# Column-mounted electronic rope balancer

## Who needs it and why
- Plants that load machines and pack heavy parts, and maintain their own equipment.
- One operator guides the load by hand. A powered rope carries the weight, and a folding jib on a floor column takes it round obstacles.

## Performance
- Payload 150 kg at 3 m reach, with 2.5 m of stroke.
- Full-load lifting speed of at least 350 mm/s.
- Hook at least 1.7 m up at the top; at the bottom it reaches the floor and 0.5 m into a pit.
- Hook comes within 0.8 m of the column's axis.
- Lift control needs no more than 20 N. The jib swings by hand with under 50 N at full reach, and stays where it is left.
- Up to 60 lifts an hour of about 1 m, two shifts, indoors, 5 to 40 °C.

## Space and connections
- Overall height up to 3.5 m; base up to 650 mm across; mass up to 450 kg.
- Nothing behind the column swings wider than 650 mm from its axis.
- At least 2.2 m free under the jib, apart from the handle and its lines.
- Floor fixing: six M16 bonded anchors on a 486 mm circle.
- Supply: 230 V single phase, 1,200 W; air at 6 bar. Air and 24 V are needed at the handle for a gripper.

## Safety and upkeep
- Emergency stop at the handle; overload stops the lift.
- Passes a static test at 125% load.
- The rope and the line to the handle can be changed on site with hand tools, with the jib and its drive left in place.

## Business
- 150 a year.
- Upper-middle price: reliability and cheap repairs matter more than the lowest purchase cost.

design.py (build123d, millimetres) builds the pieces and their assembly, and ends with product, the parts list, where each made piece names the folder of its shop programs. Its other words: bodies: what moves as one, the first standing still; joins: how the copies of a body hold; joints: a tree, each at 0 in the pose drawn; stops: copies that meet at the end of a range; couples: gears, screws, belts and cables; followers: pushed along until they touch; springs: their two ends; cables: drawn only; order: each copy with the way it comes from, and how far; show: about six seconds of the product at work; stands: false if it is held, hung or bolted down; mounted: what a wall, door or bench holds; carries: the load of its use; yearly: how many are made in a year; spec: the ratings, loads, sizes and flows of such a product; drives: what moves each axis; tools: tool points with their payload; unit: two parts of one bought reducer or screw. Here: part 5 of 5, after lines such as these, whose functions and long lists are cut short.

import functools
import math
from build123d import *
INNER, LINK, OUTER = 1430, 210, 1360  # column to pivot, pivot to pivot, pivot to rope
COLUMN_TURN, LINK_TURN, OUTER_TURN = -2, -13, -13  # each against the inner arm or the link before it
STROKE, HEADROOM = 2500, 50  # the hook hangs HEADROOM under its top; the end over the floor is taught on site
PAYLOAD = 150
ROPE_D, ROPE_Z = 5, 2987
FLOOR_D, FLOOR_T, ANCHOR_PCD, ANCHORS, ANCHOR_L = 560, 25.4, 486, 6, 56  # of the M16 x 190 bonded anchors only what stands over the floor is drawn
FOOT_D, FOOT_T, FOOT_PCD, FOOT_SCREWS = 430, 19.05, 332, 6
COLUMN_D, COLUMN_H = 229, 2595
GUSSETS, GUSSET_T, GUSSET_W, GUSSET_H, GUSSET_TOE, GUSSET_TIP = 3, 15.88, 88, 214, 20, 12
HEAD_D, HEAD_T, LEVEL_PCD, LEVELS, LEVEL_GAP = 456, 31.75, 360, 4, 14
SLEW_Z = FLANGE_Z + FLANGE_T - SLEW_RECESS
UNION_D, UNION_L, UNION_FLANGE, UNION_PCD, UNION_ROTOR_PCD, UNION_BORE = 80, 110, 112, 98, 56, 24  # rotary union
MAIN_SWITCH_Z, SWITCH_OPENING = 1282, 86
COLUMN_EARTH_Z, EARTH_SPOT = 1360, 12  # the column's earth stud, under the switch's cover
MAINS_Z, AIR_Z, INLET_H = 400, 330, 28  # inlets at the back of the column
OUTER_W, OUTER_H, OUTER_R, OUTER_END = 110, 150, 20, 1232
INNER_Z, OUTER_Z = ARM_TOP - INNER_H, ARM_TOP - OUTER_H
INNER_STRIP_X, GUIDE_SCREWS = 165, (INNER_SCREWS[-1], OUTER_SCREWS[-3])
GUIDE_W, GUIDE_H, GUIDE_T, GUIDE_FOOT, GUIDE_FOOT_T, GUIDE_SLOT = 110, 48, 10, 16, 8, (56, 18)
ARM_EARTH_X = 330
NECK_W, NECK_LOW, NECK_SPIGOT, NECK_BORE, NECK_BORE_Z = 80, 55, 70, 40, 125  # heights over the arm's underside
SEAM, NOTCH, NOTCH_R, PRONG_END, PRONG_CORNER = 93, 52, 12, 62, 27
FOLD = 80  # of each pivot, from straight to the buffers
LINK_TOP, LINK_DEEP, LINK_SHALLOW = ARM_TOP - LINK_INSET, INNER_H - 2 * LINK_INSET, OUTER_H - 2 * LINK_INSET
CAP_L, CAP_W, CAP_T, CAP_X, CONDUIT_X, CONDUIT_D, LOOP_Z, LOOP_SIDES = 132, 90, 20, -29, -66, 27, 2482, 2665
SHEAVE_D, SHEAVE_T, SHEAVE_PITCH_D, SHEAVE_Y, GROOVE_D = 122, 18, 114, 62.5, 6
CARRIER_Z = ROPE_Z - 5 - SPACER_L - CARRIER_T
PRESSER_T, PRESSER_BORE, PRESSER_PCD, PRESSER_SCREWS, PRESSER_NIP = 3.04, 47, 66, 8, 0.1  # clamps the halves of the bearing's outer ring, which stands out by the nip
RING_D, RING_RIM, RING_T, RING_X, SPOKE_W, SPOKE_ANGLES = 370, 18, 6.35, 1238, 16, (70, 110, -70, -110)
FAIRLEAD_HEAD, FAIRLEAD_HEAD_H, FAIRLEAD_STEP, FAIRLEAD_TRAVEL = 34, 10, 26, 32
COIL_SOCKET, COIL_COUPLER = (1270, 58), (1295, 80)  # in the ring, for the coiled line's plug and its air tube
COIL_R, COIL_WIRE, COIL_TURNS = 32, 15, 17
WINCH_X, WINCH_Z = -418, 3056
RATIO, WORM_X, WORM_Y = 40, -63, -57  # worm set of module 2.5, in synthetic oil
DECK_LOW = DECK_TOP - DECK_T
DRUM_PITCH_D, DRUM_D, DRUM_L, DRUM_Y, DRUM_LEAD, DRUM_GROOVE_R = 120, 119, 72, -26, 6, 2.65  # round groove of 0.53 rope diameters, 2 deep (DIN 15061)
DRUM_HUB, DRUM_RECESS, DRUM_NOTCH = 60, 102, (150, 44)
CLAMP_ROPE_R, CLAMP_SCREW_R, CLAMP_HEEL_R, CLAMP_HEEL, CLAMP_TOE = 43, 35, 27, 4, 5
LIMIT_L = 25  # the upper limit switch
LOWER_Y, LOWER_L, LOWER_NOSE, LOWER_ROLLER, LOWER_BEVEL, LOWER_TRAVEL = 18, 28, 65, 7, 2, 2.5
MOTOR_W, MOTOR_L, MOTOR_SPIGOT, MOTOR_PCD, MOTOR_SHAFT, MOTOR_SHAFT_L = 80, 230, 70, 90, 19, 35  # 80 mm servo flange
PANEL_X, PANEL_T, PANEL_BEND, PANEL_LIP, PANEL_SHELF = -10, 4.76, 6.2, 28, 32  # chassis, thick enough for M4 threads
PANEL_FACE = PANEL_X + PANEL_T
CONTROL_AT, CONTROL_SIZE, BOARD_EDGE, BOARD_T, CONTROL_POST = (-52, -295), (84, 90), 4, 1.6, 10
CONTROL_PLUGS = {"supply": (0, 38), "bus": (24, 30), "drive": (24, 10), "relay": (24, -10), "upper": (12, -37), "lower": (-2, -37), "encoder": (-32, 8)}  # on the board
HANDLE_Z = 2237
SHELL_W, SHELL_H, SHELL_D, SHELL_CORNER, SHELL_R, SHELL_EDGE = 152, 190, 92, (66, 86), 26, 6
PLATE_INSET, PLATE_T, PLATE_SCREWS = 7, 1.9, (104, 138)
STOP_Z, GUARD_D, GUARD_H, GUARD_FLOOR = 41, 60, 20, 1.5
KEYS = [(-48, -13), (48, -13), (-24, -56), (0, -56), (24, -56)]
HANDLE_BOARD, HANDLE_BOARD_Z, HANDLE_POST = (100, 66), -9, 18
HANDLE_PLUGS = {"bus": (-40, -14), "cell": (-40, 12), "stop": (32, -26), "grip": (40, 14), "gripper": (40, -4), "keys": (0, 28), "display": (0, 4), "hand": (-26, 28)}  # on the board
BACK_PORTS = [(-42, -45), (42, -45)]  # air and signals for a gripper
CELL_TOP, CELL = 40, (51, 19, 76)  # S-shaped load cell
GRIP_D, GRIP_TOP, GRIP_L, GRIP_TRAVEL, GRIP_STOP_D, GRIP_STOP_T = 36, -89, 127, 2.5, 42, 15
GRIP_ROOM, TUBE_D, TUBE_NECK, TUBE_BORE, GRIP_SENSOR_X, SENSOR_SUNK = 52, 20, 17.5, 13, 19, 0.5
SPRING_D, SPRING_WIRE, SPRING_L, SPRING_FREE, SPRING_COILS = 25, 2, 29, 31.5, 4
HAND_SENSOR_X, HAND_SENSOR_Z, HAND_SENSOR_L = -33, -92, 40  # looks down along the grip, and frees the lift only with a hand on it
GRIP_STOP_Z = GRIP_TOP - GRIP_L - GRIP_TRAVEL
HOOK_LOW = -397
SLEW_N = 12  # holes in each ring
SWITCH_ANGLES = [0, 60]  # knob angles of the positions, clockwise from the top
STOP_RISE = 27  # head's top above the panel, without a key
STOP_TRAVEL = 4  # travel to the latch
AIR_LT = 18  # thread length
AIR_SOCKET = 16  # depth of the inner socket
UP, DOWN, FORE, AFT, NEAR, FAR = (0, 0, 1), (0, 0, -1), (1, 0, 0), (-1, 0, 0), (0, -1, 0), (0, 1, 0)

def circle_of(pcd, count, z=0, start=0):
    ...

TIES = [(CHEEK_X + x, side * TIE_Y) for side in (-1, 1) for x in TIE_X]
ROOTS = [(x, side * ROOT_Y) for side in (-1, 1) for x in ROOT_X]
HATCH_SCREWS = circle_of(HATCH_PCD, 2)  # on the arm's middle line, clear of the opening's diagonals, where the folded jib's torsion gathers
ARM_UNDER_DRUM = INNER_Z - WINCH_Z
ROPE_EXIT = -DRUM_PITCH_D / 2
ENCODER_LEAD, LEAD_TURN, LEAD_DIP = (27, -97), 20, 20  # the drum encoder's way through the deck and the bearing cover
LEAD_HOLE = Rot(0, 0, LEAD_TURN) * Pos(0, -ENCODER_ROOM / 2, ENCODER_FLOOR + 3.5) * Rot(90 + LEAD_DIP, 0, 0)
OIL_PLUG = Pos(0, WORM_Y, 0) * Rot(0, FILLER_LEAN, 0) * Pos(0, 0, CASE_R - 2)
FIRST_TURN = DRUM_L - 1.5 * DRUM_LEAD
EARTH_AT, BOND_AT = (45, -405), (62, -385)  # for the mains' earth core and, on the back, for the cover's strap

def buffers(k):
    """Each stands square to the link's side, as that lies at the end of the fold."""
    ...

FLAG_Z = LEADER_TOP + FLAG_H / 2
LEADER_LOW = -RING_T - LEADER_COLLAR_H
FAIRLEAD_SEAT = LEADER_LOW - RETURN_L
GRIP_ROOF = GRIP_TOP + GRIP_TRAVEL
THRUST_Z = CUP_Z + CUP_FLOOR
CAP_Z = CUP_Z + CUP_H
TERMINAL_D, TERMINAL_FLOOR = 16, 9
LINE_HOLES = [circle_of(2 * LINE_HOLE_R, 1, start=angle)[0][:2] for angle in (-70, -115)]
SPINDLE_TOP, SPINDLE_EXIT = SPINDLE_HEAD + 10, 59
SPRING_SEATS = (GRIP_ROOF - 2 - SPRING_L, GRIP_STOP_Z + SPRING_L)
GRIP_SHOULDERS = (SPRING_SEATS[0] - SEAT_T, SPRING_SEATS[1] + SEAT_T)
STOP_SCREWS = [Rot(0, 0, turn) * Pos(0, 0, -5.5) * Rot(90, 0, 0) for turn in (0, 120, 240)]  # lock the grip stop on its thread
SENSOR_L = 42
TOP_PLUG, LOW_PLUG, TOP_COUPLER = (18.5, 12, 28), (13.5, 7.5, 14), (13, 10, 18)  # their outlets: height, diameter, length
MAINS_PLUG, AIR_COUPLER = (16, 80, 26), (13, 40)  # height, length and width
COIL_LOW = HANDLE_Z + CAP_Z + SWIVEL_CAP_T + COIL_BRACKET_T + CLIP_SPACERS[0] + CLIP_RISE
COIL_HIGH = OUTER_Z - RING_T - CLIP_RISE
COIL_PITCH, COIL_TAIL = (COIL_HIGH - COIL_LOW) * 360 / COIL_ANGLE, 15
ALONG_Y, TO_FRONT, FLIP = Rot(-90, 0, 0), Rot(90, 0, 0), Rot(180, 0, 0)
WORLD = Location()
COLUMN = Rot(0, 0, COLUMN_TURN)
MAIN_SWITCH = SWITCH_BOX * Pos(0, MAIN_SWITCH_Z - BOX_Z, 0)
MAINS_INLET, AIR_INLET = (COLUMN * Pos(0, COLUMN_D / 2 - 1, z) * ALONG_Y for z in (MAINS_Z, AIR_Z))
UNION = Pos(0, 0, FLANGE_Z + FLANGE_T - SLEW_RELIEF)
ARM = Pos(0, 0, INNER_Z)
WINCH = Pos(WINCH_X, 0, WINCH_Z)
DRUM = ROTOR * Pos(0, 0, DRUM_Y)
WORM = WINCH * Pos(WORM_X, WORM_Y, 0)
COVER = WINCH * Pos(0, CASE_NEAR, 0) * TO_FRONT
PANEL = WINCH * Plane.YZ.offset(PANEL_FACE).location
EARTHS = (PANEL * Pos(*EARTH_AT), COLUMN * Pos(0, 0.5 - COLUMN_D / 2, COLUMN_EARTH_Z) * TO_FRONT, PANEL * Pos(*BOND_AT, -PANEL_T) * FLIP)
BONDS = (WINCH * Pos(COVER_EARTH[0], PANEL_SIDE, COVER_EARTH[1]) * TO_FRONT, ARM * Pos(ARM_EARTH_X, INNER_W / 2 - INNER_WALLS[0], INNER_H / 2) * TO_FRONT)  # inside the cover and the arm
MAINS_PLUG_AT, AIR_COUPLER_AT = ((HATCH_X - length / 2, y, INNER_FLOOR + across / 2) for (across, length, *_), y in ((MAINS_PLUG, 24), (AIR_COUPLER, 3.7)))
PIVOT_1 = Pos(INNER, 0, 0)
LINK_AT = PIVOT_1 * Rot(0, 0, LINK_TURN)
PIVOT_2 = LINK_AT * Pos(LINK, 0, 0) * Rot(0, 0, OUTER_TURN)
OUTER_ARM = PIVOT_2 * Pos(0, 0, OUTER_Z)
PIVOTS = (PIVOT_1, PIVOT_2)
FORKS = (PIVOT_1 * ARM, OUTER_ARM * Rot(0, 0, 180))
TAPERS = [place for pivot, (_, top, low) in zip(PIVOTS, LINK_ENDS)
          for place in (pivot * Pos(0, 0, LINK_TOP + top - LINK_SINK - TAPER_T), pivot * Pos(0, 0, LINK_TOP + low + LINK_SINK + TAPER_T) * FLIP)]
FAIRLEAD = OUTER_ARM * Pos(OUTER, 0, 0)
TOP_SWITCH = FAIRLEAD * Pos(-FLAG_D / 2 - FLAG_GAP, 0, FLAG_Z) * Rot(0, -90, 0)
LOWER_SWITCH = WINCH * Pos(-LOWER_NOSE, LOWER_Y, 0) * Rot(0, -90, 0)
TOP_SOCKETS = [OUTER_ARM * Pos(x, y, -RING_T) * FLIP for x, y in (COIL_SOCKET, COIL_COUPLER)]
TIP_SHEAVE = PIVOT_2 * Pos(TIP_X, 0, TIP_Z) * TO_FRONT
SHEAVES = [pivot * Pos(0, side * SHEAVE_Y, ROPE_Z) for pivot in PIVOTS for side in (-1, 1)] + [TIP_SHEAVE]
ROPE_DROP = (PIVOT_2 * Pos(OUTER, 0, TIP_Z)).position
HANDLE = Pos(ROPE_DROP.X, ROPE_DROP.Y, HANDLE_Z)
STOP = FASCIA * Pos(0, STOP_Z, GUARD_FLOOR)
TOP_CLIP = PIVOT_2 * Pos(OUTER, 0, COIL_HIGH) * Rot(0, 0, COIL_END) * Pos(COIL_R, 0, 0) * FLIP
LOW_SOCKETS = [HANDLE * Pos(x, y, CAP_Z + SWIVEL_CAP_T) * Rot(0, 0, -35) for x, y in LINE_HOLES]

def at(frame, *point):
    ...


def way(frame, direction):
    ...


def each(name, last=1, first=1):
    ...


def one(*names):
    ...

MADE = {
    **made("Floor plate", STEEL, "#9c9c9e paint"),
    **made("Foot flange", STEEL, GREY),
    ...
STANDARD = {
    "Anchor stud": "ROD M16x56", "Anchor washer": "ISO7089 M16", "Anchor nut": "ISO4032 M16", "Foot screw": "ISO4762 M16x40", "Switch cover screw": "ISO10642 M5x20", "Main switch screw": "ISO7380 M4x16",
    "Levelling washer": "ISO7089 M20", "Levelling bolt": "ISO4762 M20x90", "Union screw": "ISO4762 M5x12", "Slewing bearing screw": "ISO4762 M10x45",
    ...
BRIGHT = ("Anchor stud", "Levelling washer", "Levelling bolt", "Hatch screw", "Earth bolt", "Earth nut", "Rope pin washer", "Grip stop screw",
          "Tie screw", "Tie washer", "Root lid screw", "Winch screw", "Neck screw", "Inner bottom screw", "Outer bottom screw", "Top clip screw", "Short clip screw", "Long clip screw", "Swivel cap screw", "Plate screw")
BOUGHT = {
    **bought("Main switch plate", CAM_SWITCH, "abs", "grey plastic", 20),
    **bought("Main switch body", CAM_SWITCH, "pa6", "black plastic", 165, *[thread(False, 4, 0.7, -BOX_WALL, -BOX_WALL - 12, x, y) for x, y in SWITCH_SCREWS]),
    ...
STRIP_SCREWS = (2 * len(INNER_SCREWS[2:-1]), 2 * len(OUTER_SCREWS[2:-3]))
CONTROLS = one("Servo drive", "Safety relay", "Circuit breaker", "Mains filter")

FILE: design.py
FORK_BUFFERS, FORK_CLAMPS, SLEEVES = (each("Fold buffer", 2), each("Fold buffer", 6, 3)), (each("Clamp screw", 2), each("Outer clamp screw", 2)), one("Pin sleeve", "Outer pin sleeve")


def on_fork(k):
    """What is fast to the inner (1) or the outer (2) fork."""
    return [*[copy for name in ("Brake pad", "Brake spring", "Brake screw", "Taper bearing inner ring", "Sealing disc", "Pivot seal", "Guide screw") for copy in each(name, 2 * k, 2 * k - 1)],
            *each("Fork cap screw", 4 * k, 4 * k - 3), *each("Shim", 4 * k, 4 * k - 3), *FORK_BUFFERS[k - 1], *FORK_CLAMPS[k - 1], SLEEVES[k - 1],
            *[f"{name}-{k}" for name in ("Locknut", "Fork cap", "Conduit gland", "Carrier bearing inner ring", "Carrier circlip", "Rope guide")]]


def presser_screws(k):
    return each("Presser screw", PRESSER_SCREWS * k, PRESSER_SCREWS * (k - 1) + 1)


def earth(k, *parts):
    return [f"Earth {part}-{k}" for part in ("lug", "washer", *parts)]


BODIES = {
    "column": one("Floor plate"),
    "main switch": one("Main switch knob"),
    "jib": [*one("Column union rotor", "Slewing bearing inner ring", "Turntable", "Union pin", "Inner arm", "Hatch", "Root lid", "Mains coupling", "Air coupling", "Inner strip", "Neck", "Winch bracket", "Deck", "Case dowel",
                 "Gear case", "Oil plug", "Breather", "Shaft seal", "Cover seal", "Worm seal", "Bearing cover", "Cover circlip", "Drum encoder reader", "Encoder cap", "Lower worm bearing outer ring", "Worm cap",
                 "Rope keeper", "Drum housing", "Clamp lid", "Motor stator", "Motor brake", "Motor encoder", "Chassis", "Braking resistor", "Power supply", "Power supply guard", "Control board",
                 "Grommet", "Winch cover", "Inner fork", "Inner pin"), *CONTROLS, *on_fork(1), *earth(1, "screw"), *earth(3, "screw"), *earth(4), *earth(5), "Lower limit switch-1", "Switch nut-2",
            *[copy for name, count in {"Turntable screw": SLEW_N, "Arm dowel": 2, "Hatch screw": len(HATCH_SCREWS), "Cheek": 2, "Tie screw": len(TIES), "Inner strip screw": STRIP_SCREWS[0], "Inner top screw": 4,
                                       "Inner bottom screw": 8, "Neck screw": 4, "Bracket screw": 4, "Winch screw": 4, "Deck screw": 8, "Drum bearing outer ring": 2, "Upper worm bearing outer ring": 2,
                                       "Cover screw": 4, "Encoder screw": 2, "Encoder cap screw": 3, "Worm cap screw": 4, "Clamp lid screw": 2, "Motor screw": 4, "Chassis screw": 3, "Unit screw": 10,
                                       "Supply screw": 4, "Control standoff": 4, "Control board screw": 4, "Winch cover screw": 4, "Earth bolt": 2, "Earth nut": 2, "Cross dowel": 2,
                                       "Tie washer": len(TIES), "Root washer": len(ROOTS), "Root screw": len(ROOTS), "Root lid screw": 2, "Shear pin": 4}.items()
              for copy in each(name, count)]],
    "drum": [*one("Drum shaft", "Worm wheel", "Shaft circlip", "Drum encoder magnet", "Drum", "Drum circlip"), *each("Key", 2), *each("Drum bearing inner ring", 2), *each("Rope clamp", 2), *each("Rope clamp screw", 2)],
    "lower limit": one("Lower limit plunger"),
    "worm": [*one("Worm", "Motor rotor", "Lower worm bearing inner ring", "Worm nut", "Slinger"), *each("Upper worm bearing inner ring", 2)],
    "link": [*one("Link"), *each("Link plug", 4), *each("Taper bearing outer ring", 4)],
    "outer arm": [*one("Outer fork", "Outer pin", "Outer arm", "Outer strip", "Tip block", "Tip axle", "Tip ring", "Near hood", "Far hood", "Hood lid", "Top clip screw", "Coiled line",
                       "Fairlead guide", "Fairlead spring", "Limit switch", "Switch nut", "Coil socket", "Coil plug", "Coil coupler"), *on_fork(2),
                  *each("Outer strip screw", STRIP_SCREWS[1]), *each("Outer top screw", 8), *each("Outer bottom screw", 8), *each("Ring screw", 4), "Sheave bearing inner ring-5", *each("Sheave spacer", 2), "Coil clip-3"],
    "fairlead": one("Fairlead", "Fairlead target"),
    **{f"carrier {k}": [f"Sheave carrier-{k}", f"Carrier bearing outer ring-{k}", f"Bearing presser-{k}", *presser_screws(k),
                        *[copy for name in ("Sheave bearing inner ring", "Sheave axle", "Axle circlip") for copy in each(name, 2 * k, 2 * k - 1)]] for k in (1, 2)},
    **{f"sheave {k}": [f"Sheave-{k}", f"Sheave bearing outer ring-{k}", f"Sheave circlip-{k}"] for k in range(1, 6)},
    "swivel": [*one("Rope terminal", "Rope stop", "Rope pin", "Rope pin washer", "Split pin", "Swivel fitting", "Swivel socket", "Swivel plug",
                    "Swivel cap", "Coil bracket", "Swivel cup", "Swivel bush", "Thrust bearing housing washer", "Thrust bearing balls", "Handle union stator",
                    "Short clip spacer", "Long clip spacer", "Short clip screw", "Long clip screw"), *each("Coil clip", 2), *each("Clip nut", 2), *each("Swivel cap screw", 4)],
    "handle": [*one("Spindle", "Thrust bearing shaft washer", "Handle union rotor", "Handle shell", "Spindle bush", "Catch washer", "Spindle nut", "Load cell", "Load rod", "Guide tube", "Grip stop", "Grip sensor", "Sensor nut", "Clevis",
                    "Clevis screw", "Hook", "Hook latch", "Hook pin", "Hook pin screw", "Fascia", "Back plate", "Stop guard", "Stop button body", "Stop button nut", "Stop button contacts", "Display", "Air outlet",
                    "Gripper socket", "Handle board", "Hand sensor", "Hand sensor nut"), *each("Grip snap ring", 2), *each("Grip stop screw", 3),
               *each("Cell nut", 2), *each("Plate screw", 8), *each("Push key", 5), *each("Panel nut", 7), *each("Handle standoff", 4), *each("Handle board screw", 4)],
    "grip": [*one("Grip", "Grip target"), *each("Grip bush", 2)],
    **{f"grip washer {k}": [f"Grip washer-{k}", f"Grip spring-{k}"] for k in (1, 2)},
    "stop button": one("Stop button head"),
}

JOINS = [
    ["Column tube-1", "Foot flange-1", "weld"], ["Column tube-1", "Head flange-1", "weld"],
    *[[gusset, other, "weld"] for gusset in each("Gusset", GUSSETS) for other in one("Column tube", "Foot flange")],
    ["Near hood-1", "Far hood-1", "weld"], *[[half, other, "weld"] for half in one("Near hood", "Far hood") for other in one("Tip ring", "Hood lid")],
    *[[dowel, "Turntable-1", "press"] for dowel in [*each("Arm dowel", 2), "Union pin-1"]], ["Case dowel-1", "Deck-1", "press"], *[[dowel, "Inner fork-1", "press"] for dowel in each("Cross dowel", 2)],
    *[[pin, other, "press"] for pin in each("Shear pin", 4) for other in one("Inner fork", "Inner arm")],
    ["Shaft seal-1", "Gear case-1", "press"], ["Worm seal-1", "Gear case-1", "press"], ["Cover seal-1", "Bearing cover-1", "press"],
    *[[inner, "Drum shaft-1", "press"] for inner in each("Drum bearing inner ring", 2)], ["Drum encoder magnet-1", "Drum shaft-1", "glue"],
    ["Slinger-1", "Worm-1", "press"], ["Lower worm bearing inner ring-1", "Worm-1", "press"], *[[inner, "Worm-1", "press"] for inner in each("Upper worm bearing inner ring", 2)],
    *[[post, "Chassis-1", "press"] for post in each("Control standoff", 4)], *[[post, "Fascia-1", "press"] for post in each("Handle standoff", 4)],
    *[[cup, "Link-1", "press"] for cup in each("Taper bearing outer ring", 4)],
    *[[cone, pin, "press"] for cone, pin in zip(each("Taper bearing inner ring", 4), one("Inner pin", "Inner pin", "Outer pin", "Outer pin"))],
    ["Inner fork-1", "Inner pin-1", "clamp"], ["Inner fork-1", "Pin sleeve-1", "clamp"], ["Outer fork-1", "Outer pin-1", "clamp"], ["Outer fork-1", "Outer pin sleeve-1", "clamp"],
    *[[f"Sheave bearing outer ring-{k}", f"Sheave-{k}", "press"] for k in range(1, 6)],
    *[join for k in range(1, 5) for join in ([f"Sheave axle-{k}", f"Sheave carrier-{(k + 1) // 2}", "press"], [f"Axle circlip-{k}", f"Sheave axle-{k}", "snap"])],
    *[[f"{clip}-1", f"{seat}-1", "snap"] for clip, seat in (("Cover circlip", "Bearing cover"), ("Shaft circlip", "Drum shaft"), ("Drum circlip", "Drum shaft"), ("Grommet", "Chassis"))],
    *[[snap, "Guide tube-1", "snap"] for snap in each("Grip snap ring", 2)], *[[bush, "Grip-1", "press"] for bush in each("Grip bush", 2)],
    ["Carrier circlip-1", "Inner pin-1", "snap"], ["Carrier circlip-2", "Outer pin-1", "snap"], *[[f"Sheave circlip-{k}", f"Sheave-{k}", "snap"] for k in range(1, 6)],
    ["Mains coupling-1", "Inner arm-1", "rests"], ["Swivel bush-1", "Swivel cup-1", "press"], ["Spindle bush-1", "Handle shell-1", "press"], ["Thrust bearing housing washer-1", "Swivel cup-1", "rests"],
    ["Hook pin-1", "Clevis-1", "press"], ["Hook-1", "Hook pin-1", "linked"], ["Display-1", "Fascia-1", "glue"], ["Grip target-1", "Grip-1", "glue"],
]

DEGREE = math.pi * DRUM_PITCH_D / 360  # rope paid out by one degree of the drum
JOINTS = [
    {"name": "main switch", "type": "hinge", "on": "column", "moves": "main switch", "at": at(MAIN_SWITCH, 0, 0, 0), "axis": way(MAIN_SWITCH, DOWN), "range": SWITCH_ANGLES, "holds_by": one("Main switch knob", "Main switch body")},
    {"name": "shoulder", "type": "hinge", "on": "column", "moves": "jib", "at": [0, 0, SLEW_Z], "axis": UP},
    {"name": "inner elbow", "type": "hinge", "on": "jib", "moves": "link", "at": at(PIVOT_1, 0, 0, LINK_TOP), "axis": UP, "range": [-FOLD - LINK_TURN, FOLD - LINK_TURN], "holds_by": ["Brake pad-1", "Link-1"]},
    {"name": "outer elbow", "type": "hinge", "on": "link", "moves": "outer arm", "at": at(PIVOT_2, 0, 0, LINK_TOP), "axis": UP, "range": [-FOLD - OUTER_TURN, FOLD - OUTER_TURN], "holds_by": ["Brake pad-3", "Link-1"]},
    {"name": "drum", "type": "hinge", "on": "jib", "moves": "drum", "at": at(WINCH, 0, 0, 0), "axis": NEAR, "range": [round(-HEADROOM / DEGREE, 1), round((STROKE - HEADROOM) / DEGREE, 1)]},
    {"name": "worm", "type": "hinge", "on": "jib", "moves": "worm", "at": at(WORM, 0, 0, 0), "axis": UP},
    {"name": "lift", "type": "cord", "on": "outer arm", "moves": "swivel", "at": list(ROPE_DROP), "axis": DOWN, "range": [-HEADROOM, STROKE - HEADROOM]},
    {"name": "load swivel", "type": "hinge", "on": "swivel", "moves": "handle", "at": at(HANDLE, 0, 0, THRUST_Z), "axis": UP},
    {"name": "grip", "type": "slide", "on": "handle", "moves": "grip", "at": at(HANDLE, 0, 0, GRIP_TOP), "axis": UP, "range": [-GRIP_TRAVEL, GRIP_TRAVEL], "holds_by": ["Grip washer-2", "Grip-1"]},
    *[{"name": f"grip washer {k}", "type": "slide", "on": "handle", "moves": f"grip washer {k}", "at": at(HANDLE, 0, 0, z), "axis": axis, "range": [0, GRIP_TRAVEL]}
      for k, z, axis in zip((1, 2), GRIP_SHOULDERS, (UP, DOWN))],
    {"name": "fairlead", "type": "slide", "on": "outer arm", "moves": "fairlead", "at": at(FAIRLEAD, 0, 0, 0), "axis": UP, "range": [0, FAIRLEAD_TRAVEL]},
    # The stop button latches and springs back by its own inside
    {"name": "stop button", "type": "slide", "on": "handle", "moves": "stop button", "at": at(STOP, 0, 0, STOP_RISE), "axis": way(STOP, DOWN), "range": [0, STOP_TRAVEL]},
    # The lower limit switch's plunger springs out by its own inside once the rope has left it
    {"name": "lower limit", "type": "slide", "on": "jib", "moves": "lower limit", "at": at(LOWER_SWITCH, 0, 0, 0), "axis": way(LOWER_SWITCH, DOWN), "range": [0, LOWER_TRAVEL]},
    *[{"name": f"carrier {k}", "type": "hinge", "on": body, "moves": f"carrier {k}", "at": at(pivot, 0, 0, CARRIER_Z), "axis": UP} for k, body, pivot in zip((1, 2), ("jib", "outer arm"), PIVOTS)],
    *[{"name": f"sheave {k}", "type": "hinge", "on": body, "moves": f"sheave {k}", "at": at(place, 0, 0, 0), "axis": way(place, UP)}
      for k, body, place in zip(range(1, 6), ("carrier 1", "carrier 1", "carrier 2", "carrier 2", "outer arm"), SHEAVES)],
]


def put(parts, direction=UP, travel=60, frame=WORLD):
    return {"put": [parts] if isinstance(parts, str) else parts, "from": way(frame, direction), "travel": travel}


def first(part):
    return {"put": [part]}


def group(name, *steps):
    return {"group": name, "steps": list(steps)}


def rings(name, k=1):
    return [f"{name} inner ring-{k}", f"{name} outer ring-{k}"]


def sheave_group(k, *more):
    return group(f"sheave {k}", first(f"Sheave-{k}"), put(rings("Sheave bearing", k), DOWN, 25, SHEAVES[k - 1]), put(f"Sheave circlip-{k}", DOWN, 15, SHEAVES[k - 1]), *more)


def shimmed(name, piece, k, *more):
    return group(name, first(piece), put(each("Shim", 2 * k, 2 * k - 1), UP, 20), *more)


def bond_steps(k):
    """The earth bolt through the winch's cover (1) or the arm's wall (2)."""
    return [put(f"Earth bolt-{k}", FAR, 20), *[put(part, NEAR, 15) for part in (*earth(k + 3), f"Earth nut-{k}")]]


def bearing_steps(k):
    """One of the link's taper bearings, and its sealing disc with the O-ring on."""
    frame = TAPERS[k - 1]
    return [put(rings("Taper bearing", k), UP, 40, frame), group(f"disc {k}", first(f"Sealing disc-{k}"), put(f"Pivot seal-{k}", UP, 10, frame)), put(f"@disc {k}", UP, 20, frame)]


def pivot_steps(k, pin):
    """Pins the link into fork k, preloads its bearings, then clamps it, sets its brakes and caps it."""
    frame = FORKS[k - 1]
    return [put(pin, UP, 280), put(SLEEVES[k - 1], DOWN, 70), put(f"Locknut-{k}", DOWN, 25), put(FORK_CLAMPS[k - 1], NEAR, 110, frame),
            *[put(each(f"Brake {part}", 2 * k, 2 * k - 1), DOWN, 50) for part in ("pad", "spring", "screw")],
            put(f"Fork cap-{k}", DOWN, 30), put(each("Fork cap screw", 4 * k, 4 * k - 3), DOWN, 40), put(f"Conduit gland-{k}", DOWN, 30),
            group(f"carrier {k}", first(f"Sheave carrier-{k}"), put(each("Sheave axle", 2 * k, 2 * k - 1), DOWN, 45), put(rings("Carrier bearing", k), DOWN, 20), put(f"Bearing presser-{k}", DOWN, 10),
                  put(presser_screws(k), DOWN, 20)),
            put(f"@carrier {k}", UP, 30), put(f"Carrier circlip-{k}", UP, 20),
            *[step for j in (2 * k - 1, 2 * k) for step in (sheave_group(j), put(f"@sheave {j}", UP, 40))], put(each("Axle circlip", 2 * k, 2 * k - 1), UP, 20)]


# Screws and threads on the winch, the elbow and the handle go in with medium thread-locker, and the gear case's covers with face sealant
ORDER = [
    first("Floor plate-1"), put(each("Anchor stud", ANCHORS)), put(each("Anchor washer", ANCHORS)), put(each("Anchor nut", ANCHORS)),
    group("column", first("Foot flange-1"), put("Column tube-1"), put(each("Gusset", GUSSETS)), put("Head flange-1")), put("@column"),
    *[{"put": [screw], "path": [[0, 0, 60], at(COLUMN, x, y, 0)]} for screw, (x, y, _) in zip(each("Foot screw", FOOT_SCREWS), circle_of(FOOT_PCD, FOOT_SCREWS))],
    group("main switch", first("Switch cover-1"), put("Main switch body-1", DOWN, 50, MAIN_SWITCH), put(one("Main switch plate", "Main switch knob"), UP, 20, MAIN_SWITCH),
          put(each("Main switch screw", 4), UP, 30, MAIN_SWITCH)),
    *[put(part, UP, 20, MAIN_SWITCH) for part in earth(2, "screw")],
    put("@main switch", UP, 80, MAIN_SWITCH), put(each("Switch cover screw", 2), UP, 40, MAIN_SWITCH),
    put("Mains inlet-1", UP, 20, MAINS_INLET), put("Air inlet-1", UP, 20, AIR_INLET),
    *[step for k in range(1, LEVELS + 1) for step in (group(f"bush {k}", first(f"Levelling bush-{k}"), put(f"Locknut-{k + 2}", DOWN, 40)), put(f"@bush {k}"))],
    put("Bearing flange-1"), put(each("Levelling washer", LEVELS)), put(each("Levelling bolt", LEVELS), UP, 100),
    put(one("Column union stator", "Column union rotor"), UP, 140), put(each("Union screw", 4)), put(rings("Slewing bearing")), put(each("Slewing bearing screw", SLEW_N)),
    group("turntable", first("Turntable-1"), put("Union pin-1", DOWN, 20)), put("@turntable"), put(each("Turntable screw", SLEW_N), UP, 80), put(each("Arm dowel", 2)),
    group("inner arm", first("Inner arm-1"), shimmed("inner fork", "Inner fork-1", 2), put("@inner fork", FORE, 180), shimmed("neck", "Neck-1", 1), put("@neck", AFT, 90),
          put(each("Inner bottom screw", 8), DOWN), put(each("Neck screw", 4)), put(each("Shear pin", 2)), put(each("Shear pin", 4, 3), DOWN),
          put("Cross dowel-1", NEAR, 70), put("Cross dowel-2", FAR, 70), *bond_steps(2),
          put("Inner strip-1"), put(each("Inner top screw", 4)), put(each("Inner strip screw", STRIP_SCREWS[0])), put("Rope guide-1"), put(each("Guide screw", 2)),
          *[put(buffer, UP, 130, FORKS[0] * place) for buffer, place in zip(FORK_BUFFERS[0], buffers(0))],
          put("Winch bracket-1", AFT), put(each("Bracket screw", 4), AFT)),
    put("@inner arm"), put(each("Root washer", len(ROOTS)), UP, 220), put(each("Root screw", len(ROOTS)), UP, 250), put("Root lid-1", UP, 20), put(each("Root lid screw", 2), UP, 20),
    put("Cheek-1", NEAR, 100), put("Cheek-2", FAR, 100), put(each("Tie washer", len(TIES)), UP, 20), put(each("Tie screw", len(TIES)), UP, 280),
    {"put": ["Air coupling-1"], "path": [[0, 0, 83], [0, 120, 0]]}, {"put": ["Mains coupling-1"], "path": [[0, 0, 81], [0, 120, 0]]}, put("Hatch-1", FAR, 20), put(each("Hatch screw", len(HATCH_SCREWS)), FAR, 20),
    group("winch", first("Gear case-1"), put("Shaft seal-1", FAR, 20),
          group("drum shaft", first("Drum shaft-1"), put("Key-1", DOWN, 15), put("Worm wheel-1", NEAR, 70)), put("@drum shaft", NEAR, 170),
          group("bearing cover", first("Bearing cover-1"), put(rings("Drum bearing"), FAR, 30), put("Cover circlip-1", FAR, 15)), put("@bearing cover", NEAR), put(each("Cover screw", 4), NEAR),
          put("Shaft circlip-1", NEAR, 30), put("Cover seal-1", NEAR, 30), put("Drum encoder magnet-1", NEAR, 30), put("Drum encoder reader-1", NEAR, 30), put(each("Encoder screw", 2), NEAR, 30),
          put("Encoder cap-1", NEAR, 20), put(each("Encoder cap screw", 3), NEAR, 20),
          group("worm", first("Worm-1"), put(rings("Lower worm bearing"), DOWN, 50)), put("@worm", DOWN, 200), put("Worm seal-1", DOWN, 30), put("Slinger-1", DOWN, 20),
          *[put(rings("Upper worm bearing", k), UP, 55) for k in (1, 2)], put("Worm nut-1", UP, 30), put("Worm cap-1", UP, 30), put(each("Worm cap screw", 4), UP, 30), put("Oil plug-1", UP, 20, OIL_PLUG),
          put("Breather-1", AFT, 20), put("Key-2", DOWN, 15), put("Drum-1", FAR, 100), put("Drum circlip-1", FAR), put(each("Rope clamp", 2), FAR), put(each("Rope clamp screw", 2), FAR), put(rings("Drum bearing", 2), FAR, 30),
          group("drum housing", first("Drum housing-1"), put("Rope keeper-1", NEAR, 90), put(one("Lower limit switch", "Lower limit plunger"), AFT, 30), put("Switch nut-2", AFT, 30)), put("@drum housing", FAR, 110),
          group("deck", first("Deck-1"), put("Case dowel-1", UP, 20)), put("@deck", DOWN, 40), put(each("Deck screw", 8), DOWN, 45),
          put(one("Motor stator", "Motor rotor", "Motor brake", "Motor encoder"), DOWN, 50), put(each("Motor screw", 4), DOWN, 30),
          group("chassis", first("Chassis-1"), put(each("Control standoff", 4), AFT, 20), put("Grommet-1", FORE, 20), put(one("Power supply", "Power supply guard"), FORE, 110), put(each("Supply screw", 4), AFT, 20),
                put(CONTROLS, FORE, 110), put(each("Unit screw", 8), FORE, 110), put("Braking resistor-1", AFT, 40), put(each("Unit screw", 10, 9), AFT, 40),
                *[put(part, FORE, 110) for part in earth(1, "screw")], *[put(part, AFT, 40) for part in earth(3, "screw")],
                put("Control board-1", FORE, 110), put(each("Control board screw", 4), FORE, 110)),
          put("@chassis", DOWN, 340), put(each("Chassis screw", 3), DOWN, 30)),
    put("@winch", AFT), put(each("Winch screw", 4), FORE, 35),
    put("Winch cover-1", DOWN, 340), put(each("Winch cover screw", 2), NEAR, 20), put(each("Winch cover screw", 4, 3), FAR, 20), *bond_steps(1),
    group("link", first("Link-1"), *[step for k in range(1, 5) for step in bearing_steps(k)], put(each("Link plug", 2), NEAR, 20, LINK_AT), put(each("Link plug", 4, 3), FAR, 20, LINK_AT)),
    put("@link", FORE, 130, LINK_AT), *pivot_steps(1, "Inner pin-1"),
    group("outer arm", first("Outer arm-1"), shimmed("outer fork", "Outer fork-1", 3), put("@outer fork", AFT, 160, PIVOT_2),
          shimmed("tip", "Tip block-1", 4, put("Limit switch-1", FORE, 30, PIVOT_2), put("Switch nut-1", FORE, 20, PIVOT_2),
                  sheave_group(5, put("Sheave spacer-1", DOWN, 15, TIP_SHEAVE), put("Sheave spacer-2", UP, 15, TIP_SHEAVE)),
                  put("@sheave 5", UP, 110), put("Tip axle-1", NEAR, 70, PIVOT_2)), put("@tip", FORE, 140, PIVOT_2),
          put(each("Outer bottom screw", 8), DOWN), put("Outer strip-1"), put(each("Outer top screw", 8)), put(each("Outer strip screw", STRIP_SCREWS[1])), put("Rope guide-2"), put(each("Guide screw", 4, 3)),
          *[put(buffer, UP, 130, FORKS[1] * place) for buffer, place in zip(FORK_BUFFERS[1], buffers(1))],
          group("hood", first("Tip ring-1"), put("Near hood-1"), put("Far hood-1"), put("Hood lid-1")), put("@hood", FORE, 330, PIVOT_2), put(each("Ring screw", 4), DOWN),
          group("fairlead", first("Fairlead-1"), put("Fairlead spring-1", UP, 110), put("Fairlead guide-1", UP, 60), put("Fairlead target-1", UP, 20)), put("@fairlead", DOWN, 50),
          put(one("Coil socket", "Coil coupler"), DOWN, 20)),
    put("@outer arm", FORE, 130, PIVOT_2), *pivot_steps(2, "Outer pin-1"),
    group("handle", first("Swivel cup-1"), put("Swivel bush-1", DOWN, 25), put(one("Thrust bearing housing washer", "Thrust bearing balls", "Thrust bearing shaft washer"), UP, 70), put("Spindle-1", UP, 150),
          put(one("Handle union rotor", "Handle union stator")), put("Swivel cap-1"), put(one("Swivel fitting", "Swivel socket")), put("Coil bracket-1"), put(each("Swivel cap screw", 4)),
          group("shell", first("Handle shell-1"), put("Spindle bush-1", UP, 25)), put("@shell", DOWN, 80), put("Catch washer-1", DOWN, 55),
          put("Spindle nut-1", DOWN, 55), put("Cell nut-1", DOWN, 25), put("Load cell-1", DOWN, 15), put("Grip sensor-1", DOWN, 60), put("Sensor nut-1", UP, 35),
          put("Hand sensor-1", DOWN, 60), put("Hand sensor nut-1", UP, 30),
          put("Guide tube-1", DOWN, 60), *[put(f"Grip {part}-1", DOWN, 160) for part in ("spring", "washer", "snap ring")],
          group("grip", first("Grip-1"), put("Grip bush-1", UP, 60), put("Grip bush-2", DOWN, 60), put("Grip target-1", UP, 15)), put("@grip", DOWN, 160),
          *[put(f"Grip {part}-2", DOWN) for part in ("snap ring", "washer", "spring")], put("Grip stop-1", DOWN, 30),
          *[put(screw, UP, 20, place) for screw, place in zip(each("Grip stop screw", 3), STOP_SCREWS)],
          put("Cell nut-2", NEAR), put("Load rod-1", DOWN, 220),
          group("clevis", first("Clevis-1"), put(one("Hook", "Hook latch"), DOWN), put("Hook pin-1", NEAR), put("Hook pin screw-1", DOWN, 20)), put("@clevis", DOWN, 30), put("Clevis screw-1", FAR, 25),
          group("fascia", first("Fascia-1"), put(each("Handle standoff", 4), NEAR, 25), put("Stop guard-1", NEAR, 20), put(one("Stop button body", "Stop button head"), NEAR, 40), put("Stop button nut-1", FAR, 20),
                put("Stop button contacts-1", FAR, 20), put(each("Push key", 5), NEAR, 20), put(each("Panel nut", 5), FAR, 25), put("Display-1", FAR, 25), put("Handle board-1", FAR, 25), put(each("Handle board screw", 4), FAR, 25)),
          put("@fascia", NEAR), put(each("Plate screw", 4), NEAR, 20),
          group("back plate", first("Back plate-1"), put(one("Air outlet", "Gripper socket"), FAR, 20), put(each("Panel nut", 7, 6), NEAR, 20)), put("@back plate", FAR, 30), put(each("Plate screw", 8, 5), FAR, 20)),
    # The rope comes with its terminal and stop swaged on. Its plain end is reeved from the tip and pushed under the clamps, which are tightened through the drum housing's window
    put("Rope stop-1", DOWN, 100), put("Rope terminal-1", DOWN, 100), put("Clamp lid-1", FAR, 20), put(each("Clamp lid screw", 2), FAR, 20),
    put("@handle", DOWN, 60), put("Rope pin-1", AFT, 40), {"put": ["Rope pin washer-1"], "path": [[8.5, 0, 0], [0, 0, 30]]}, {"put": ["Split pin-1"], "in_place": "opened"}, put("Swivel plug-1", UP, 20), put("Coil plug-1", DOWN, 20),
    put("Coil clip-3", DOWN, 30), put("Top clip screw-1", DOWN, 20), {"put": ["Coiled line-1"], "in_place": "threaded"},
    put(one("Short clip spacer"), FORE, 30), put(one("Long clip spacer"), AFT, 30), put("Coil clip-1", FORE, 40), put("Coil clip-2", AFT, 40),
    put(one("Short clip screw", "Long clip screw"), UP, 30), put(each("Clip nut", 2), DOWN, 15),
]


def run(body, frame, d, *corners):
    """Points and directions along a cable that is laid from corner to corner, with bends of three and a quarter diameters."""
    corners = [Vector(at(frame, *corner)) for corner in corners]
    ways = [(b - a).normalized() for a, b in zip(corners, corners[1:])]
    points = [(corners[0], ways[0])]
    for corner, before, after in zip(corners[1:], ways, ways[1:]):
        reach = 3.25 * d * math.tan(math.radians(before.get_angle(after)) / 2)
        points += [(corner - before * reach, before), (corner + after * reach, after)]
    points.append((corners[-1], ways[-1]))
    return [[body, [round(v, 2) for v in p], [round(v, 4) for v in w]] for k, (p, w) in enumerate(points) if k == 0 or (p - points[k - 1][0]).length > 0.5]


def cable(d, *runs, finish="black rubber"):
    return {"d": d, "finish": finish, "through": [point for part in runs for point in part]}


def laid(body, frame, d, *corners, finish="black rubber"):
    return cable(d, run(body, frame, d, *corners), finish=finish)


def spot(body, frame, point, direction):
    return [[body, at(frame, *point), way(frame, direction)]]


def loop(side):
    """Hangs under the elbow, from one fork's cap to the other's."""
    low = LINK_AT * Pos(LINK / 2, side, LOOP_Z)
    return [*spot("jib", FORKS[0], (CONDUIT_X, side, LOOP_SIDES - INNER_Z), DOWN), *spot("link", low, (0, 0, 0), FORE), *spot("outer arm", FORKS[1], (CONDUIT_X, -side, LOOP_SIDES - OUTER_Z), UP)]


def through_arms(d, side, start, end):
    """From a start in the inner arm, through the hanging loop, to an end in the outer one."""
    return cable(d, run("jib", ARM, d, *start, (400, side, 35), (INNER + CONDUIT_X, side, 35), (INNER + CONDUIT_X, side, -CAP_T)), loop(side),
                 run("outer arm", OUTER_ARM, d, (-CONDUIT_X, side, -CAP_T), (-CONDUIT_X, side, FLAG_Z), (500, side, FLAG_Z), *end))


def past_tip_block(side, z, socket):
    """Along the far wall, and down to a socket in the ring."""
    return [(700, side, z), (1050, 44, z), (OUTER_END + 6, 44, z), (*socket, z), (*socket, 12 - RING_T)]


def from_coil(d, side, socket, outlet, finish):
    """One of the coiled line's tails, at its top."""
    return cable(d, spot("outer arm", TOP_CLIP * FLIP * Pos(-COIL_R, 0, 0) * Rot(0, 0, COIL_TAIL), (COIL_R + side, 0, 1), FAR), spot("outer arm", socket, (outlet[2], 0, outlet[0]), AFT), finish=finish)


def beyond(point, x):
    return (point[0] + x, *point[1:])


def in_arm(*point):
    """A point of the winch's chassis, as the inner arm has it."""
    return at(ARM.inverse() * PANEL, *point)


def control_plug(name, depth):
    return (CONTROL_AT[0] + CONTROL_PLUGS[name][0], CONTROL_AT[1] + CONTROL_PLUGS[name][1], depth)


def handle_plug(name, y):
    return (HANDLE_PLUGS[name][0], y, HANDLE_BOARD_Z - HANDLE_PLUGS[name][1])


WOUND = 9.5  # turns on the drum as drawn; three stay on it at the bottom of the stroke
ROPE_Y = DRUM_Y + FIRST_TURN - WOUND * DRUM_LEAD
LOWER_END = -LOWER_NOSE - LOWER_L - PANEL_FACE
CLAMPED_Z, ROPE_ENTRY = DRUM_HUB + ROPE_D / 2, 53  # the rope under its clamps, and the angle at which it enters the groove
ROPE_RUN = tuple(Vector(INNER - WINCH_X, -ROPE_Y, ROPE_Z - WINCH_Z - ROPE_EXIT).normalized())  # straight from the drum to the elbow
STEEL_ROPE, HOSE, EARTH = "steel", "blue plastic", "green plastic"
UNION_FOOT, UNION_FLOOR = UNION.position.Z - UNION_L, UNION.position.Z - 40 - INNER_Z
NECK_Z = ARM_UNDER_DRUM + NECK_BORE_Z
PLUG_TOP, BOARD_BACK = CONTROL_POST - PANEL_T + BOARD_T, HANDLE_POST - SHELL_D / 2 + BOARD_T

# Supply rails:
#   230 V, 10 A: mains inlet, main switch, column union, coupling behind the hatch, circuit breaker, mains filter; 3 x 1.5 mm2. It feeds the servo drive (1.5 kW) and the power supply.
#     Its earth core has a stud on the column, the inner arm and the chassis, and a strap from there to the winch's cover; neck and turntable are screwed to the arm on bare faces.
#   24 V, 2.2 A: power supply to the control board, which feeds the safety relay (0.1 A), the brake (0.5 A), the drum encoder and both switches (0.1 A) and the handle (0.3 A, and 0.5 A for a gripper).
#   5 V, 0.5 A: a regulator on each board.
# Motor: servo drive, 7.5 A and 22 A peak, on 4 x 1.5 mm2. Its encoder and the braking resistor: the drive's own sockets, by the grommet. The drive stops when its commands stay away for 20 ms.
# Brake: the drive's brake contact, a contact of the safety relay and the control board's output lie in series, and each alone shuts it. The board reads back its own output and the drive's ready line.
# Upper limit switch (inductive, at the fairlead) and lower one (a roller on the drum's dead turns): each gives 24 V while the way is free, so that a broken lead stops the lift. They are wired through
#   the control board to the drive's overtravel inputs, and the board reads them too. Drum encoder: the control board.
# Stop button: two break contacts, by the handle board, handle union, coiled line, bus cable and control board to the safety relay, which takes the drive's torque and the brake's supply away.
# Load cell, grip sensor, hand sensor, keys, display, gripper socket: the handle board, which talks to the control board by RS-485 in the bus cable. There is no fan.
# Overload and slack rope: the load cell carries shell, grip and hook (4 kg), so it reads the rope's pull. Lifting stops at 110% of the payload, also if the shell snags, and lowering once the cell reads
#   under 2 kg, whether hook or shell has come to rest; the grip's known spring force is taken off. The drive's torque limit stands behind it.
CABLES = [
    # One rope, drawn in two lengths: the free run, and the turns on the drum, which keep their number as it turns
    cable(ROPE_D, spot("jib", WINCH, (0, ROPE_Y, ROPE_EXIT), ROPE_RUN), spot("jib", PIVOT_1, Vector(0, 0, ROPE_Z) - Vector(ROPE_RUN) * SEAM, ROPE_RUN),
          spot("link", LINK_AT, (0, 0, ROPE_Z), way(Rot(0, 0, -LINK_TURN / 2), FORE)), spot("link", LINK_AT, (LINK / 2, 0, ROPE_Z), FORE), spot("link", LINK_AT, (LINK, 0, ROPE_Z), way(Rot(0, 0, OUTER_TURN / 2), FORE)),
          spot("outer arm", PIVOT_2, (SEAM, 0, ROPE_Z), FORE), spot("outer arm", PIVOT_2, (GUIDE_SCREWS[1] + GUIDE_FOOT, 0, ROPE_Z), FORE),
          *[spot("outer arm", TIP_SHEAVE * Rot(0, 0, -turn), (0, SHEAVE_PITCH_D / 2, 0), FORE) for turn in (0, 45, 90)],
          spot("swivel", HANDLE, (0, 0, CAP_Z + TERMINAL_FLOOR + 25), DOWN), finish=STEEL_ROPE),
    cable(ROPE_D, *[spot("drum", DRUM, (-CLAMP_ROPE_R, y, CLAMPED_Z), FAR) for y in (-23, 34)],
          *[spot("drum", DRUM * Rot(0, 0, -turn), (-DRUM_PITCH_D / 2, 0, FIRST_TURN - DRUM_LEAD * turn / 360), FAR) for turn in (ROPE_ENTRY, *range(90, round(360 * WOUND) + 1, 45))], finish=STEEL_ROPE),
    # The conduit round the bus cable and the hose is drawn as a cable of its own
    cable(CONDUIT_D, spot("jib", FORKS[0], (CONDUIT_X, 0, -5), DOWN), loop(0), spot("outer arm", FORKS[1], (CONDUIT_X, 0, -5), UP)),
    # Mains and air, up the column and on to the winch
    laid("column", COLUMN, 9, (0, COLUMN_D / 2 - 9, MAINS_Z), (0, 75, MAINS_Z), (-62, 20, MAINS_Z), (-62, 20, MAIN_SWITCH_Z - 14.5), (-62, -66, MAIN_SWITCH_Z - 14.5), (-28, -84, MAIN_SWITCH_Z - 14.5)),
    laid("column", COLUMN, 9, (28, -84, MAIN_SWITCH_Z + 14.5), (62, -66, MAIN_SWITCH_Z + 14.5), (62, 0, MAIN_SWITCH_Z + 14.5), (62, 0, 2300), (15, 0, 2450), (15, 0, UNION_FOOT)),
    laid("column", COLUMN, 3, (0, -COLUMN_D / 2 - 2, COLUMN_EARTH_Z - 4.5), (0, -COLUMN_D / 2 - 2, MAIN_SWITCH_Z + 34.5), (0, -64, MAIN_SWITCH_Z + 34.5), (0, -64, MAIN_SWITCH_Z + 14), (0, -79.4, MAIN_SWITCH_Z + 14),
         finish=EARTH),
    laid("column", COLUMN, 8, (0, COLUMN_D / 2 - 1 - AIR_LT + AIR_SOCKET, AIR_Z), (0, -20, AIR_Z), (0, -20, 2300), (-15, 0, 2450), (-15, 0, UNION_FOOT), finish=HOSE),
    # The union's own leads are fed up into the arm, and coupled through the hatch
    laid("jib", ARM, 9, (-5, 3, UNION_FLOOR), (-5, 3, 62), (70, MAINS_PLUG_AT[1], 62), beyond(MAINS_PLUG_AT, -50), MAINS_PLUG_AT),
    laid("jib", ARM, 9, beyond(MAINS_PLUG_AT, MAINS_PLUG[1]), beyond(MAINS_PLUG_AT, 125), (MAINS_PLUG_AT[0] + 125, MAINS_PLUG_AT[1], NECK_BORE_Z - 6), (60, 3, NECK_BORE_Z - 6),
         in_arm(3, NECK_Z - 6, 35), in_arm(3, -315, 35)),
    laid("jib", ARM, 3, at(ARM.inverse() * BONDS[1], 0, -4.5, 2), (ARM_EARTH_X, 56, 60), *[(MAINS_PLUG_AT[0] + x, MAINS_PLUG_AT[1] + 7, MAINS_PLUG_AT[2]) for x in (105, MAINS_PLUG[1])], finish=EARTH),
    laid("jib", ARM, 6, (6, 4, UNION_FLOOR), (6, 4, 35), beyond(AIR_COUPLER_AT, -40), AIR_COUPLER_AT, finish=HOSE),
    # Air, the bus and the upper limit switch's lead, on to the tip
    {**through_arms(6, 3.7, [beyond(AIR_COUPLER_AT, AIR_COUPLER[1]), beyond(AIR_COUPLER_AT, 80)], past_tip_block(3.7, 60, COIL_COUPLER)), "finish": HOSE},
    through_arms(7, -3.2, [in_arm(*control_plug("bus", PLUG_TOP)), in_arm(*control_plug("bus", 60)), in_arm(-8, NECK_Z + 6, 60), (60, -8, NECK_BORE_Z + 6)], past_tip_block(-3.2, 45, COIL_SOCKET)),
    through_arms(3, -8.7, [in_arm(*control_plug("upper", PLUG_TOP)), in_arm(*control_plug("upper", 44)), in_arm(-42, NECK_Z + 10, 44), in_arm(7, NECK_Z + 10, 44), (60, 7, NECK_BORE_Z + 10), (200, -13, 140)],
                 [(900, -8.7, FLAG_Z), (1050, 0, FLAG_Z), at(OUTER_ARM.inverse() * TOP_SWITCH, 0, 0, LIMIT_L)]),
    from_coil(5, -3, TOP_SOCKETS[0], TOP_PLUG, "black rubber"), from_coil(4, 3.5, TOP_SOCKETS[1], TOP_COUPLER, HOSE),
    # In the winch's box
    laid("jib", PANEL, 4, (3, -395, 20), (3, -413, 20), (-52, -413, 20), (-52, -399, 20)),
    laid("jib", PANEL, 3, (-35, -399, 10), (-35, -416, 10), (30, -416, 10), (EARTH_AT[0] - 4, EARTH_AT[1] - 2, 2), finish=EARTH),
    laid("jib", PANEL, 4, (-77, -363, 18), (-77, -349, 18), (-77, -349, 46), (-77, -232, 46), (-77, -232, 19), (-77, -212, 19)),
    laid("jib", PANEL, 4, (-30, -363, 18), (-30, -349, 18), (-30, -349, 56), (-30, -297, 56), (26, -297, 56), (26, -275, 56)),
    laid("jib", PANEL, 3, (-52, -212, 19), (-52, -230, 19), (-52, -230, 40), control_plug("supply", 40), control_plug("supply", PLUG_TOP)),
    laid("jib", PANEL, 3, control_plug("drive", PLUG_TOP), control_plug("drive", 46), (60, -287, 46), (60, -275, 46)),
    laid("jib", PANEL, 3, control_plug("relay", PLUG_TOP), control_plug("relay", 50), (75, -303, 50), (75, -315, 50)),
    laid("jib", PANEL, 3, (79, -315, 30), (79, -275, 30)),
    laid("jib", PANEL, 7, (38, -275, 25), (38, -356, 25), (38, -356, -54), (38, -230, -54), (WORM_Y + MOTOR_W / 2, -230, -54)),
    laid("jib", PANEL, 5, (46, -275, 38), (46, -364, 38), (46, -364, -67), (46, -330, -67), (0, -345, -67), (WORM_Y + 33, -345, -67)),
    laid("jib", PANEL, 4, (47, -275, 18), (47, -356, 18), (47, -356, -16), (47, -305, -16), (18, -305, -12), (18, -285, -12)),
    laid("jib", PANEL, 4, (80, -395, 30), (80, -411, 30), (38, -411, 30), (38, -365, 30), (38, -365, -46), (5, -365, -46), (5, -300, -46), (WORM_Y + MOTOR_W / 2, -300, -46)),
    laid("jib", PANEL, 3, at(PANEL.inverse() * EARTHS[2], 4.5, 0, 2), (88, -408, -16), at(PANEL.inverse() * BONDS[0], 0, -4.5, 2), finish=EARTH),
    laid("jib", PANEL, 3, (LOWER_Y, 0, LOWER_END), (LOWER_Y, 0, LOWER_END - 11), (11, DECK_LOW - 4.5, LOWER_END), (11, DECK_LOW - 4.5, 56), (-54, -150, 56),
         control_plug("lower", 56), control_plug("lower", PLUG_TOP)),
    laid("jib", PANEL, 3, *[at(PANEL.inverse() * COVER * LEAD_HOLE, 0, 0, out) for out in (-3, 36)],
         (ENCODER_LEAD[1], -82, ENCODER_LEAD[0] - PANEL_FACE), (ENCODER_LEAD[1], -240, 34), control_plug("encoder", 34), control_plug("encoder", PLUG_TOP)),
    # In the handle
    laid("swivel", HANDLE, 4, (31, -9, COIL_LOW - HANDLE_Z), (27, -19, COIL_LOW - HANDLE_Z), (*LINE_HOLES[0], COIL_LOW - HANDLE_Z), (*LINE_HOLES[0], SPINDLE_TOP + 27), finish=HOSE),
    laid("swivel", LOW_SOCKETS[1], 3.5, at(LOW_SOCKETS[1].inverse() * HANDLE, 35, -9, COIL_LOW - HANDLE_Z), (43, 0, LOW_PLUG[0]), (LOW_PLUG[2], 0, LOW_PLUG[0])),
    laid("swivel", HANDLE, 3.5, (*LINE_HOLES[1], CAP_Z + 2), (*LINE_HOLES[1], SPINDLE_TOP + 27)),
    laid("handle", HANDLE, 3.5, (-2.1, 0, SPINDLE_TOP), (-2.1, 0, 63), (-18, 0, 48), (-40, 0, 48), handle_plug("bus", 0), handle_plug("bus", BOARD_BACK)),
    laid("handle", HANDLE, 4, (2, 0, SPINDLE_TOP), (2, 0, 63), (18, 0, 48), (42, 14, 48), (42, 14, BACK_PORTS[0][1]), (42, SHELL_D / 2 - 12, BACK_PORTS[0][1]), finish=HOSE),
    laid("handle", HANDLE, 3, (-CELL[0] / 2, 0, handle_plug("cell", 0)[2]), handle_plug("cell", 0), handle_plug("cell", BOARD_BACK)),
    laid("handle", HANDLE, 3, (GRIP_SENSOR_X, 0, GRIP_ROOF + SENSOR_SUNK + SENSOR_L), (GRIP_SENSOR_X, 0, GRIP_ROOF + SENSOR_SUNK + SENSOR_L + 3), (34, 0, -39), handle_plug("grip", 0), handle_plug("grip", BOARD_BACK)),
    *[laid("handle", HANDLE, 2, (4.4, -15, STOP_Z + side * 6.5), (26, -15 + side, STOP_Z + side * 6.5), (HANDLE_PLUGS["stop"][0] + 2 * side, *handle_plug("stop", -15 + side)[1:]),
           (HANDLE_PLUGS["stop"][0] + 2 * side, *handle_plug("stop", BOARD_BACK)[1:])) for side in (-1, 1)],
    laid("handle", HANDLE, 3, (HAND_SENSOR_X, 0, HAND_SENSOR_Z + HAND_SENSOR_L), (HAND_SENSOR_X, 0, handle_plug("hand", 0)[2]), handle_plug("hand", -16), handle_plug("hand", BOARD_BACK)),
    laid("handle", HANDLE, 3, (-42, SHELL_D / 2 - 12, BACK_PORTS[1][1]), (-42, 22, BACK_PORTS[1][1]), handle_plug("gripper", 22), handle_plug("gripper", BOARD_BACK)),
    laid("handle", HANDLE, 3, handle_plug("display", PLATE_T + 5 - SHELL_D / 2), handle_plug("display", BOARD_BACK - BOARD_T)),
    *[laid("handle", HANDLE, 1.5, (x, 12 - SHELL_D / 2, z), (x, BOARD_BACK - BOARD_T, z)) for x, z in KEYS[:2]],
    *[laid("handle", HANDLE, 1.5, (x, 12 - SHELL_D / 2, z), (x, -14, z), (x / 8, -14, handle_plug("keys", 0)[2]), (x / 8, *handle_plug("keys", BOARD_BACK)[1:])) for x, z in KEYS[2:]],
]

product = {
    "name": "Column-mounted electronic rope balancer",
    "yearly": 150,
    "pieces": {**MADE, **{name: {"bought": sold_as, **({"finish": "zinc steel"} if name in BRIGHT else {})} for name, sold_as in STANDARD.items()}, **BOUGHT},
    "bodies": BODIES,
    "joins": JOINS,
    "joints": JOINTS,
    "stops": [*[{"joint": joint["name"], "at": end, "between": [f"Fold buffer-{k}", "Link-1"]} for joint, ks in zip(JOINTS[2:4], ((1, 2), (5, 3))) for end, k in zip(joint["range"], ks)],
              {"joint": "grip", "at": GRIP_TRAVEL, "between": one("Grip", "Handle shell")}, {"joint": "grip", "at": -GRIP_TRAVEL, "between": one("Grip", "Grip stop")},
              {"joint": "fairlead", "at": 0, "between": one("Fairlead target", "Fairlead guide")}, {"joint": "fairlead", "at": FAIRLEAD_TRAVEL, "between": one("Fairlead", "Fairlead guide")},
              *[{"joint": f"grip washer {k}", "at": 0, "between": [f"Grip washer-{k}", f"Grip snap ring-{k}"]} for k in (1, 2)]],
    "followers": [{"joint": f"grip washer {k}", "between": [f"Grip washer-{k}", "Grip-1"], "toward": -1} for k in (1, 2)],
    "couples": [{"follows": "worm", "drive": "drum", "ratio": RATIO, "between": one("Worm", "Worm wheel"), "unit": True},
                {"follows": "lift", "drive": "drum", "ratio": DEGREE, "drum": "Drum-1"}],
    "springs": [{"copy": "Grip spring-1", "from": ["grip washer 1", at(HANDLE, 0, 0, SPRING_SEATS[0])], "to": ["handle", at(HANDLE, 0, 0, SPRING_SEATS[0] + SPRING_L)]},
                {"copy": "Grip spring-2", "from": ["handle", at(HANDLE, 0, 0, GRIP_STOP_Z)], "to": ["grip washer 2", at(HANDLE, 0, 0, SPRING_SEATS[1])]},
                {"copy": "Fairlead spring-1", "from": ["fairlead", at(FAIRLEAD, 0, 0, FAIRLEAD_SEAT)], "to": ["outer arm", at(FAIRLEAD, 0, 0, LEADER_LOW)]},
                {"copy": "Coiled line-1", "from": ["swivel", [ROPE_DROP.X, ROPE_DROP.Y, COIL_LOW]], "to": ["outer arm", [ROPE_DROP.X, ROPE_DROP.Y, COIL_HIGH]]}],
    "cables": CABLES,
    # The worm is 69% efficient at speed, 53% creeping and 40% from rest. Rated is 4.8 N m x 40 x 0.53; for the peak the drive allows 10 N m from rest and 5.8 at speed
    "drives": [{"joint": "drum", "by": one("Motor stator", "Motor rotor"), "rated": 100, "peak": 160, "speed": 400, "brake": True}],
    "tools": [{"on": "Hook-1", "at": at(HANDLE, 0, 0, HOOK_LOW + 22), "payload_kg": PAYLOAD}],
    "carries": [{"on": ["Hook-1"], "newtons": round(9.81 * PAYLOAD)}],
    "order": ORDER,
    "show": [{"move": {"grip": -GRIP_TRAVEL}, "seconds": 0.2}, {"move": {"drum": 1250}, "seconds": 1.6}, {"move": {"grip": GRIP_TRAVEL}, "seconds": 0.2}, {"move": {"drum": 700}, "seconds": 1},
             {"move": {"grip": 0, "shoulder": -50, "inner elbow": -35, "outer elbow": -35, "carrier 1": -24, "carrier 2": 24, "load swivel": 120}, "seconds": 1.6},
             {"move": {"drum": 1150}, "seconds": 0.8}, {"move": {"drum": 0, "shoulder": 0, "inner elbow": 0, "outer elbow": 0, "carrier 1": 0, "carrier 2": 0, "load swivel": 0}, "seconds": 1.8}],
    "stands": False,
    "mounted": ["Floor plate-1", *each("Anchor stud", ANCHORS)],
    "spec": {"size": [None, None, 3162], "grams": 380000,
             "volts": 230, "watts": 1200, "mates": [["Floor plate-1", f"PCD {ANCHOR_PCD}"]]},
}
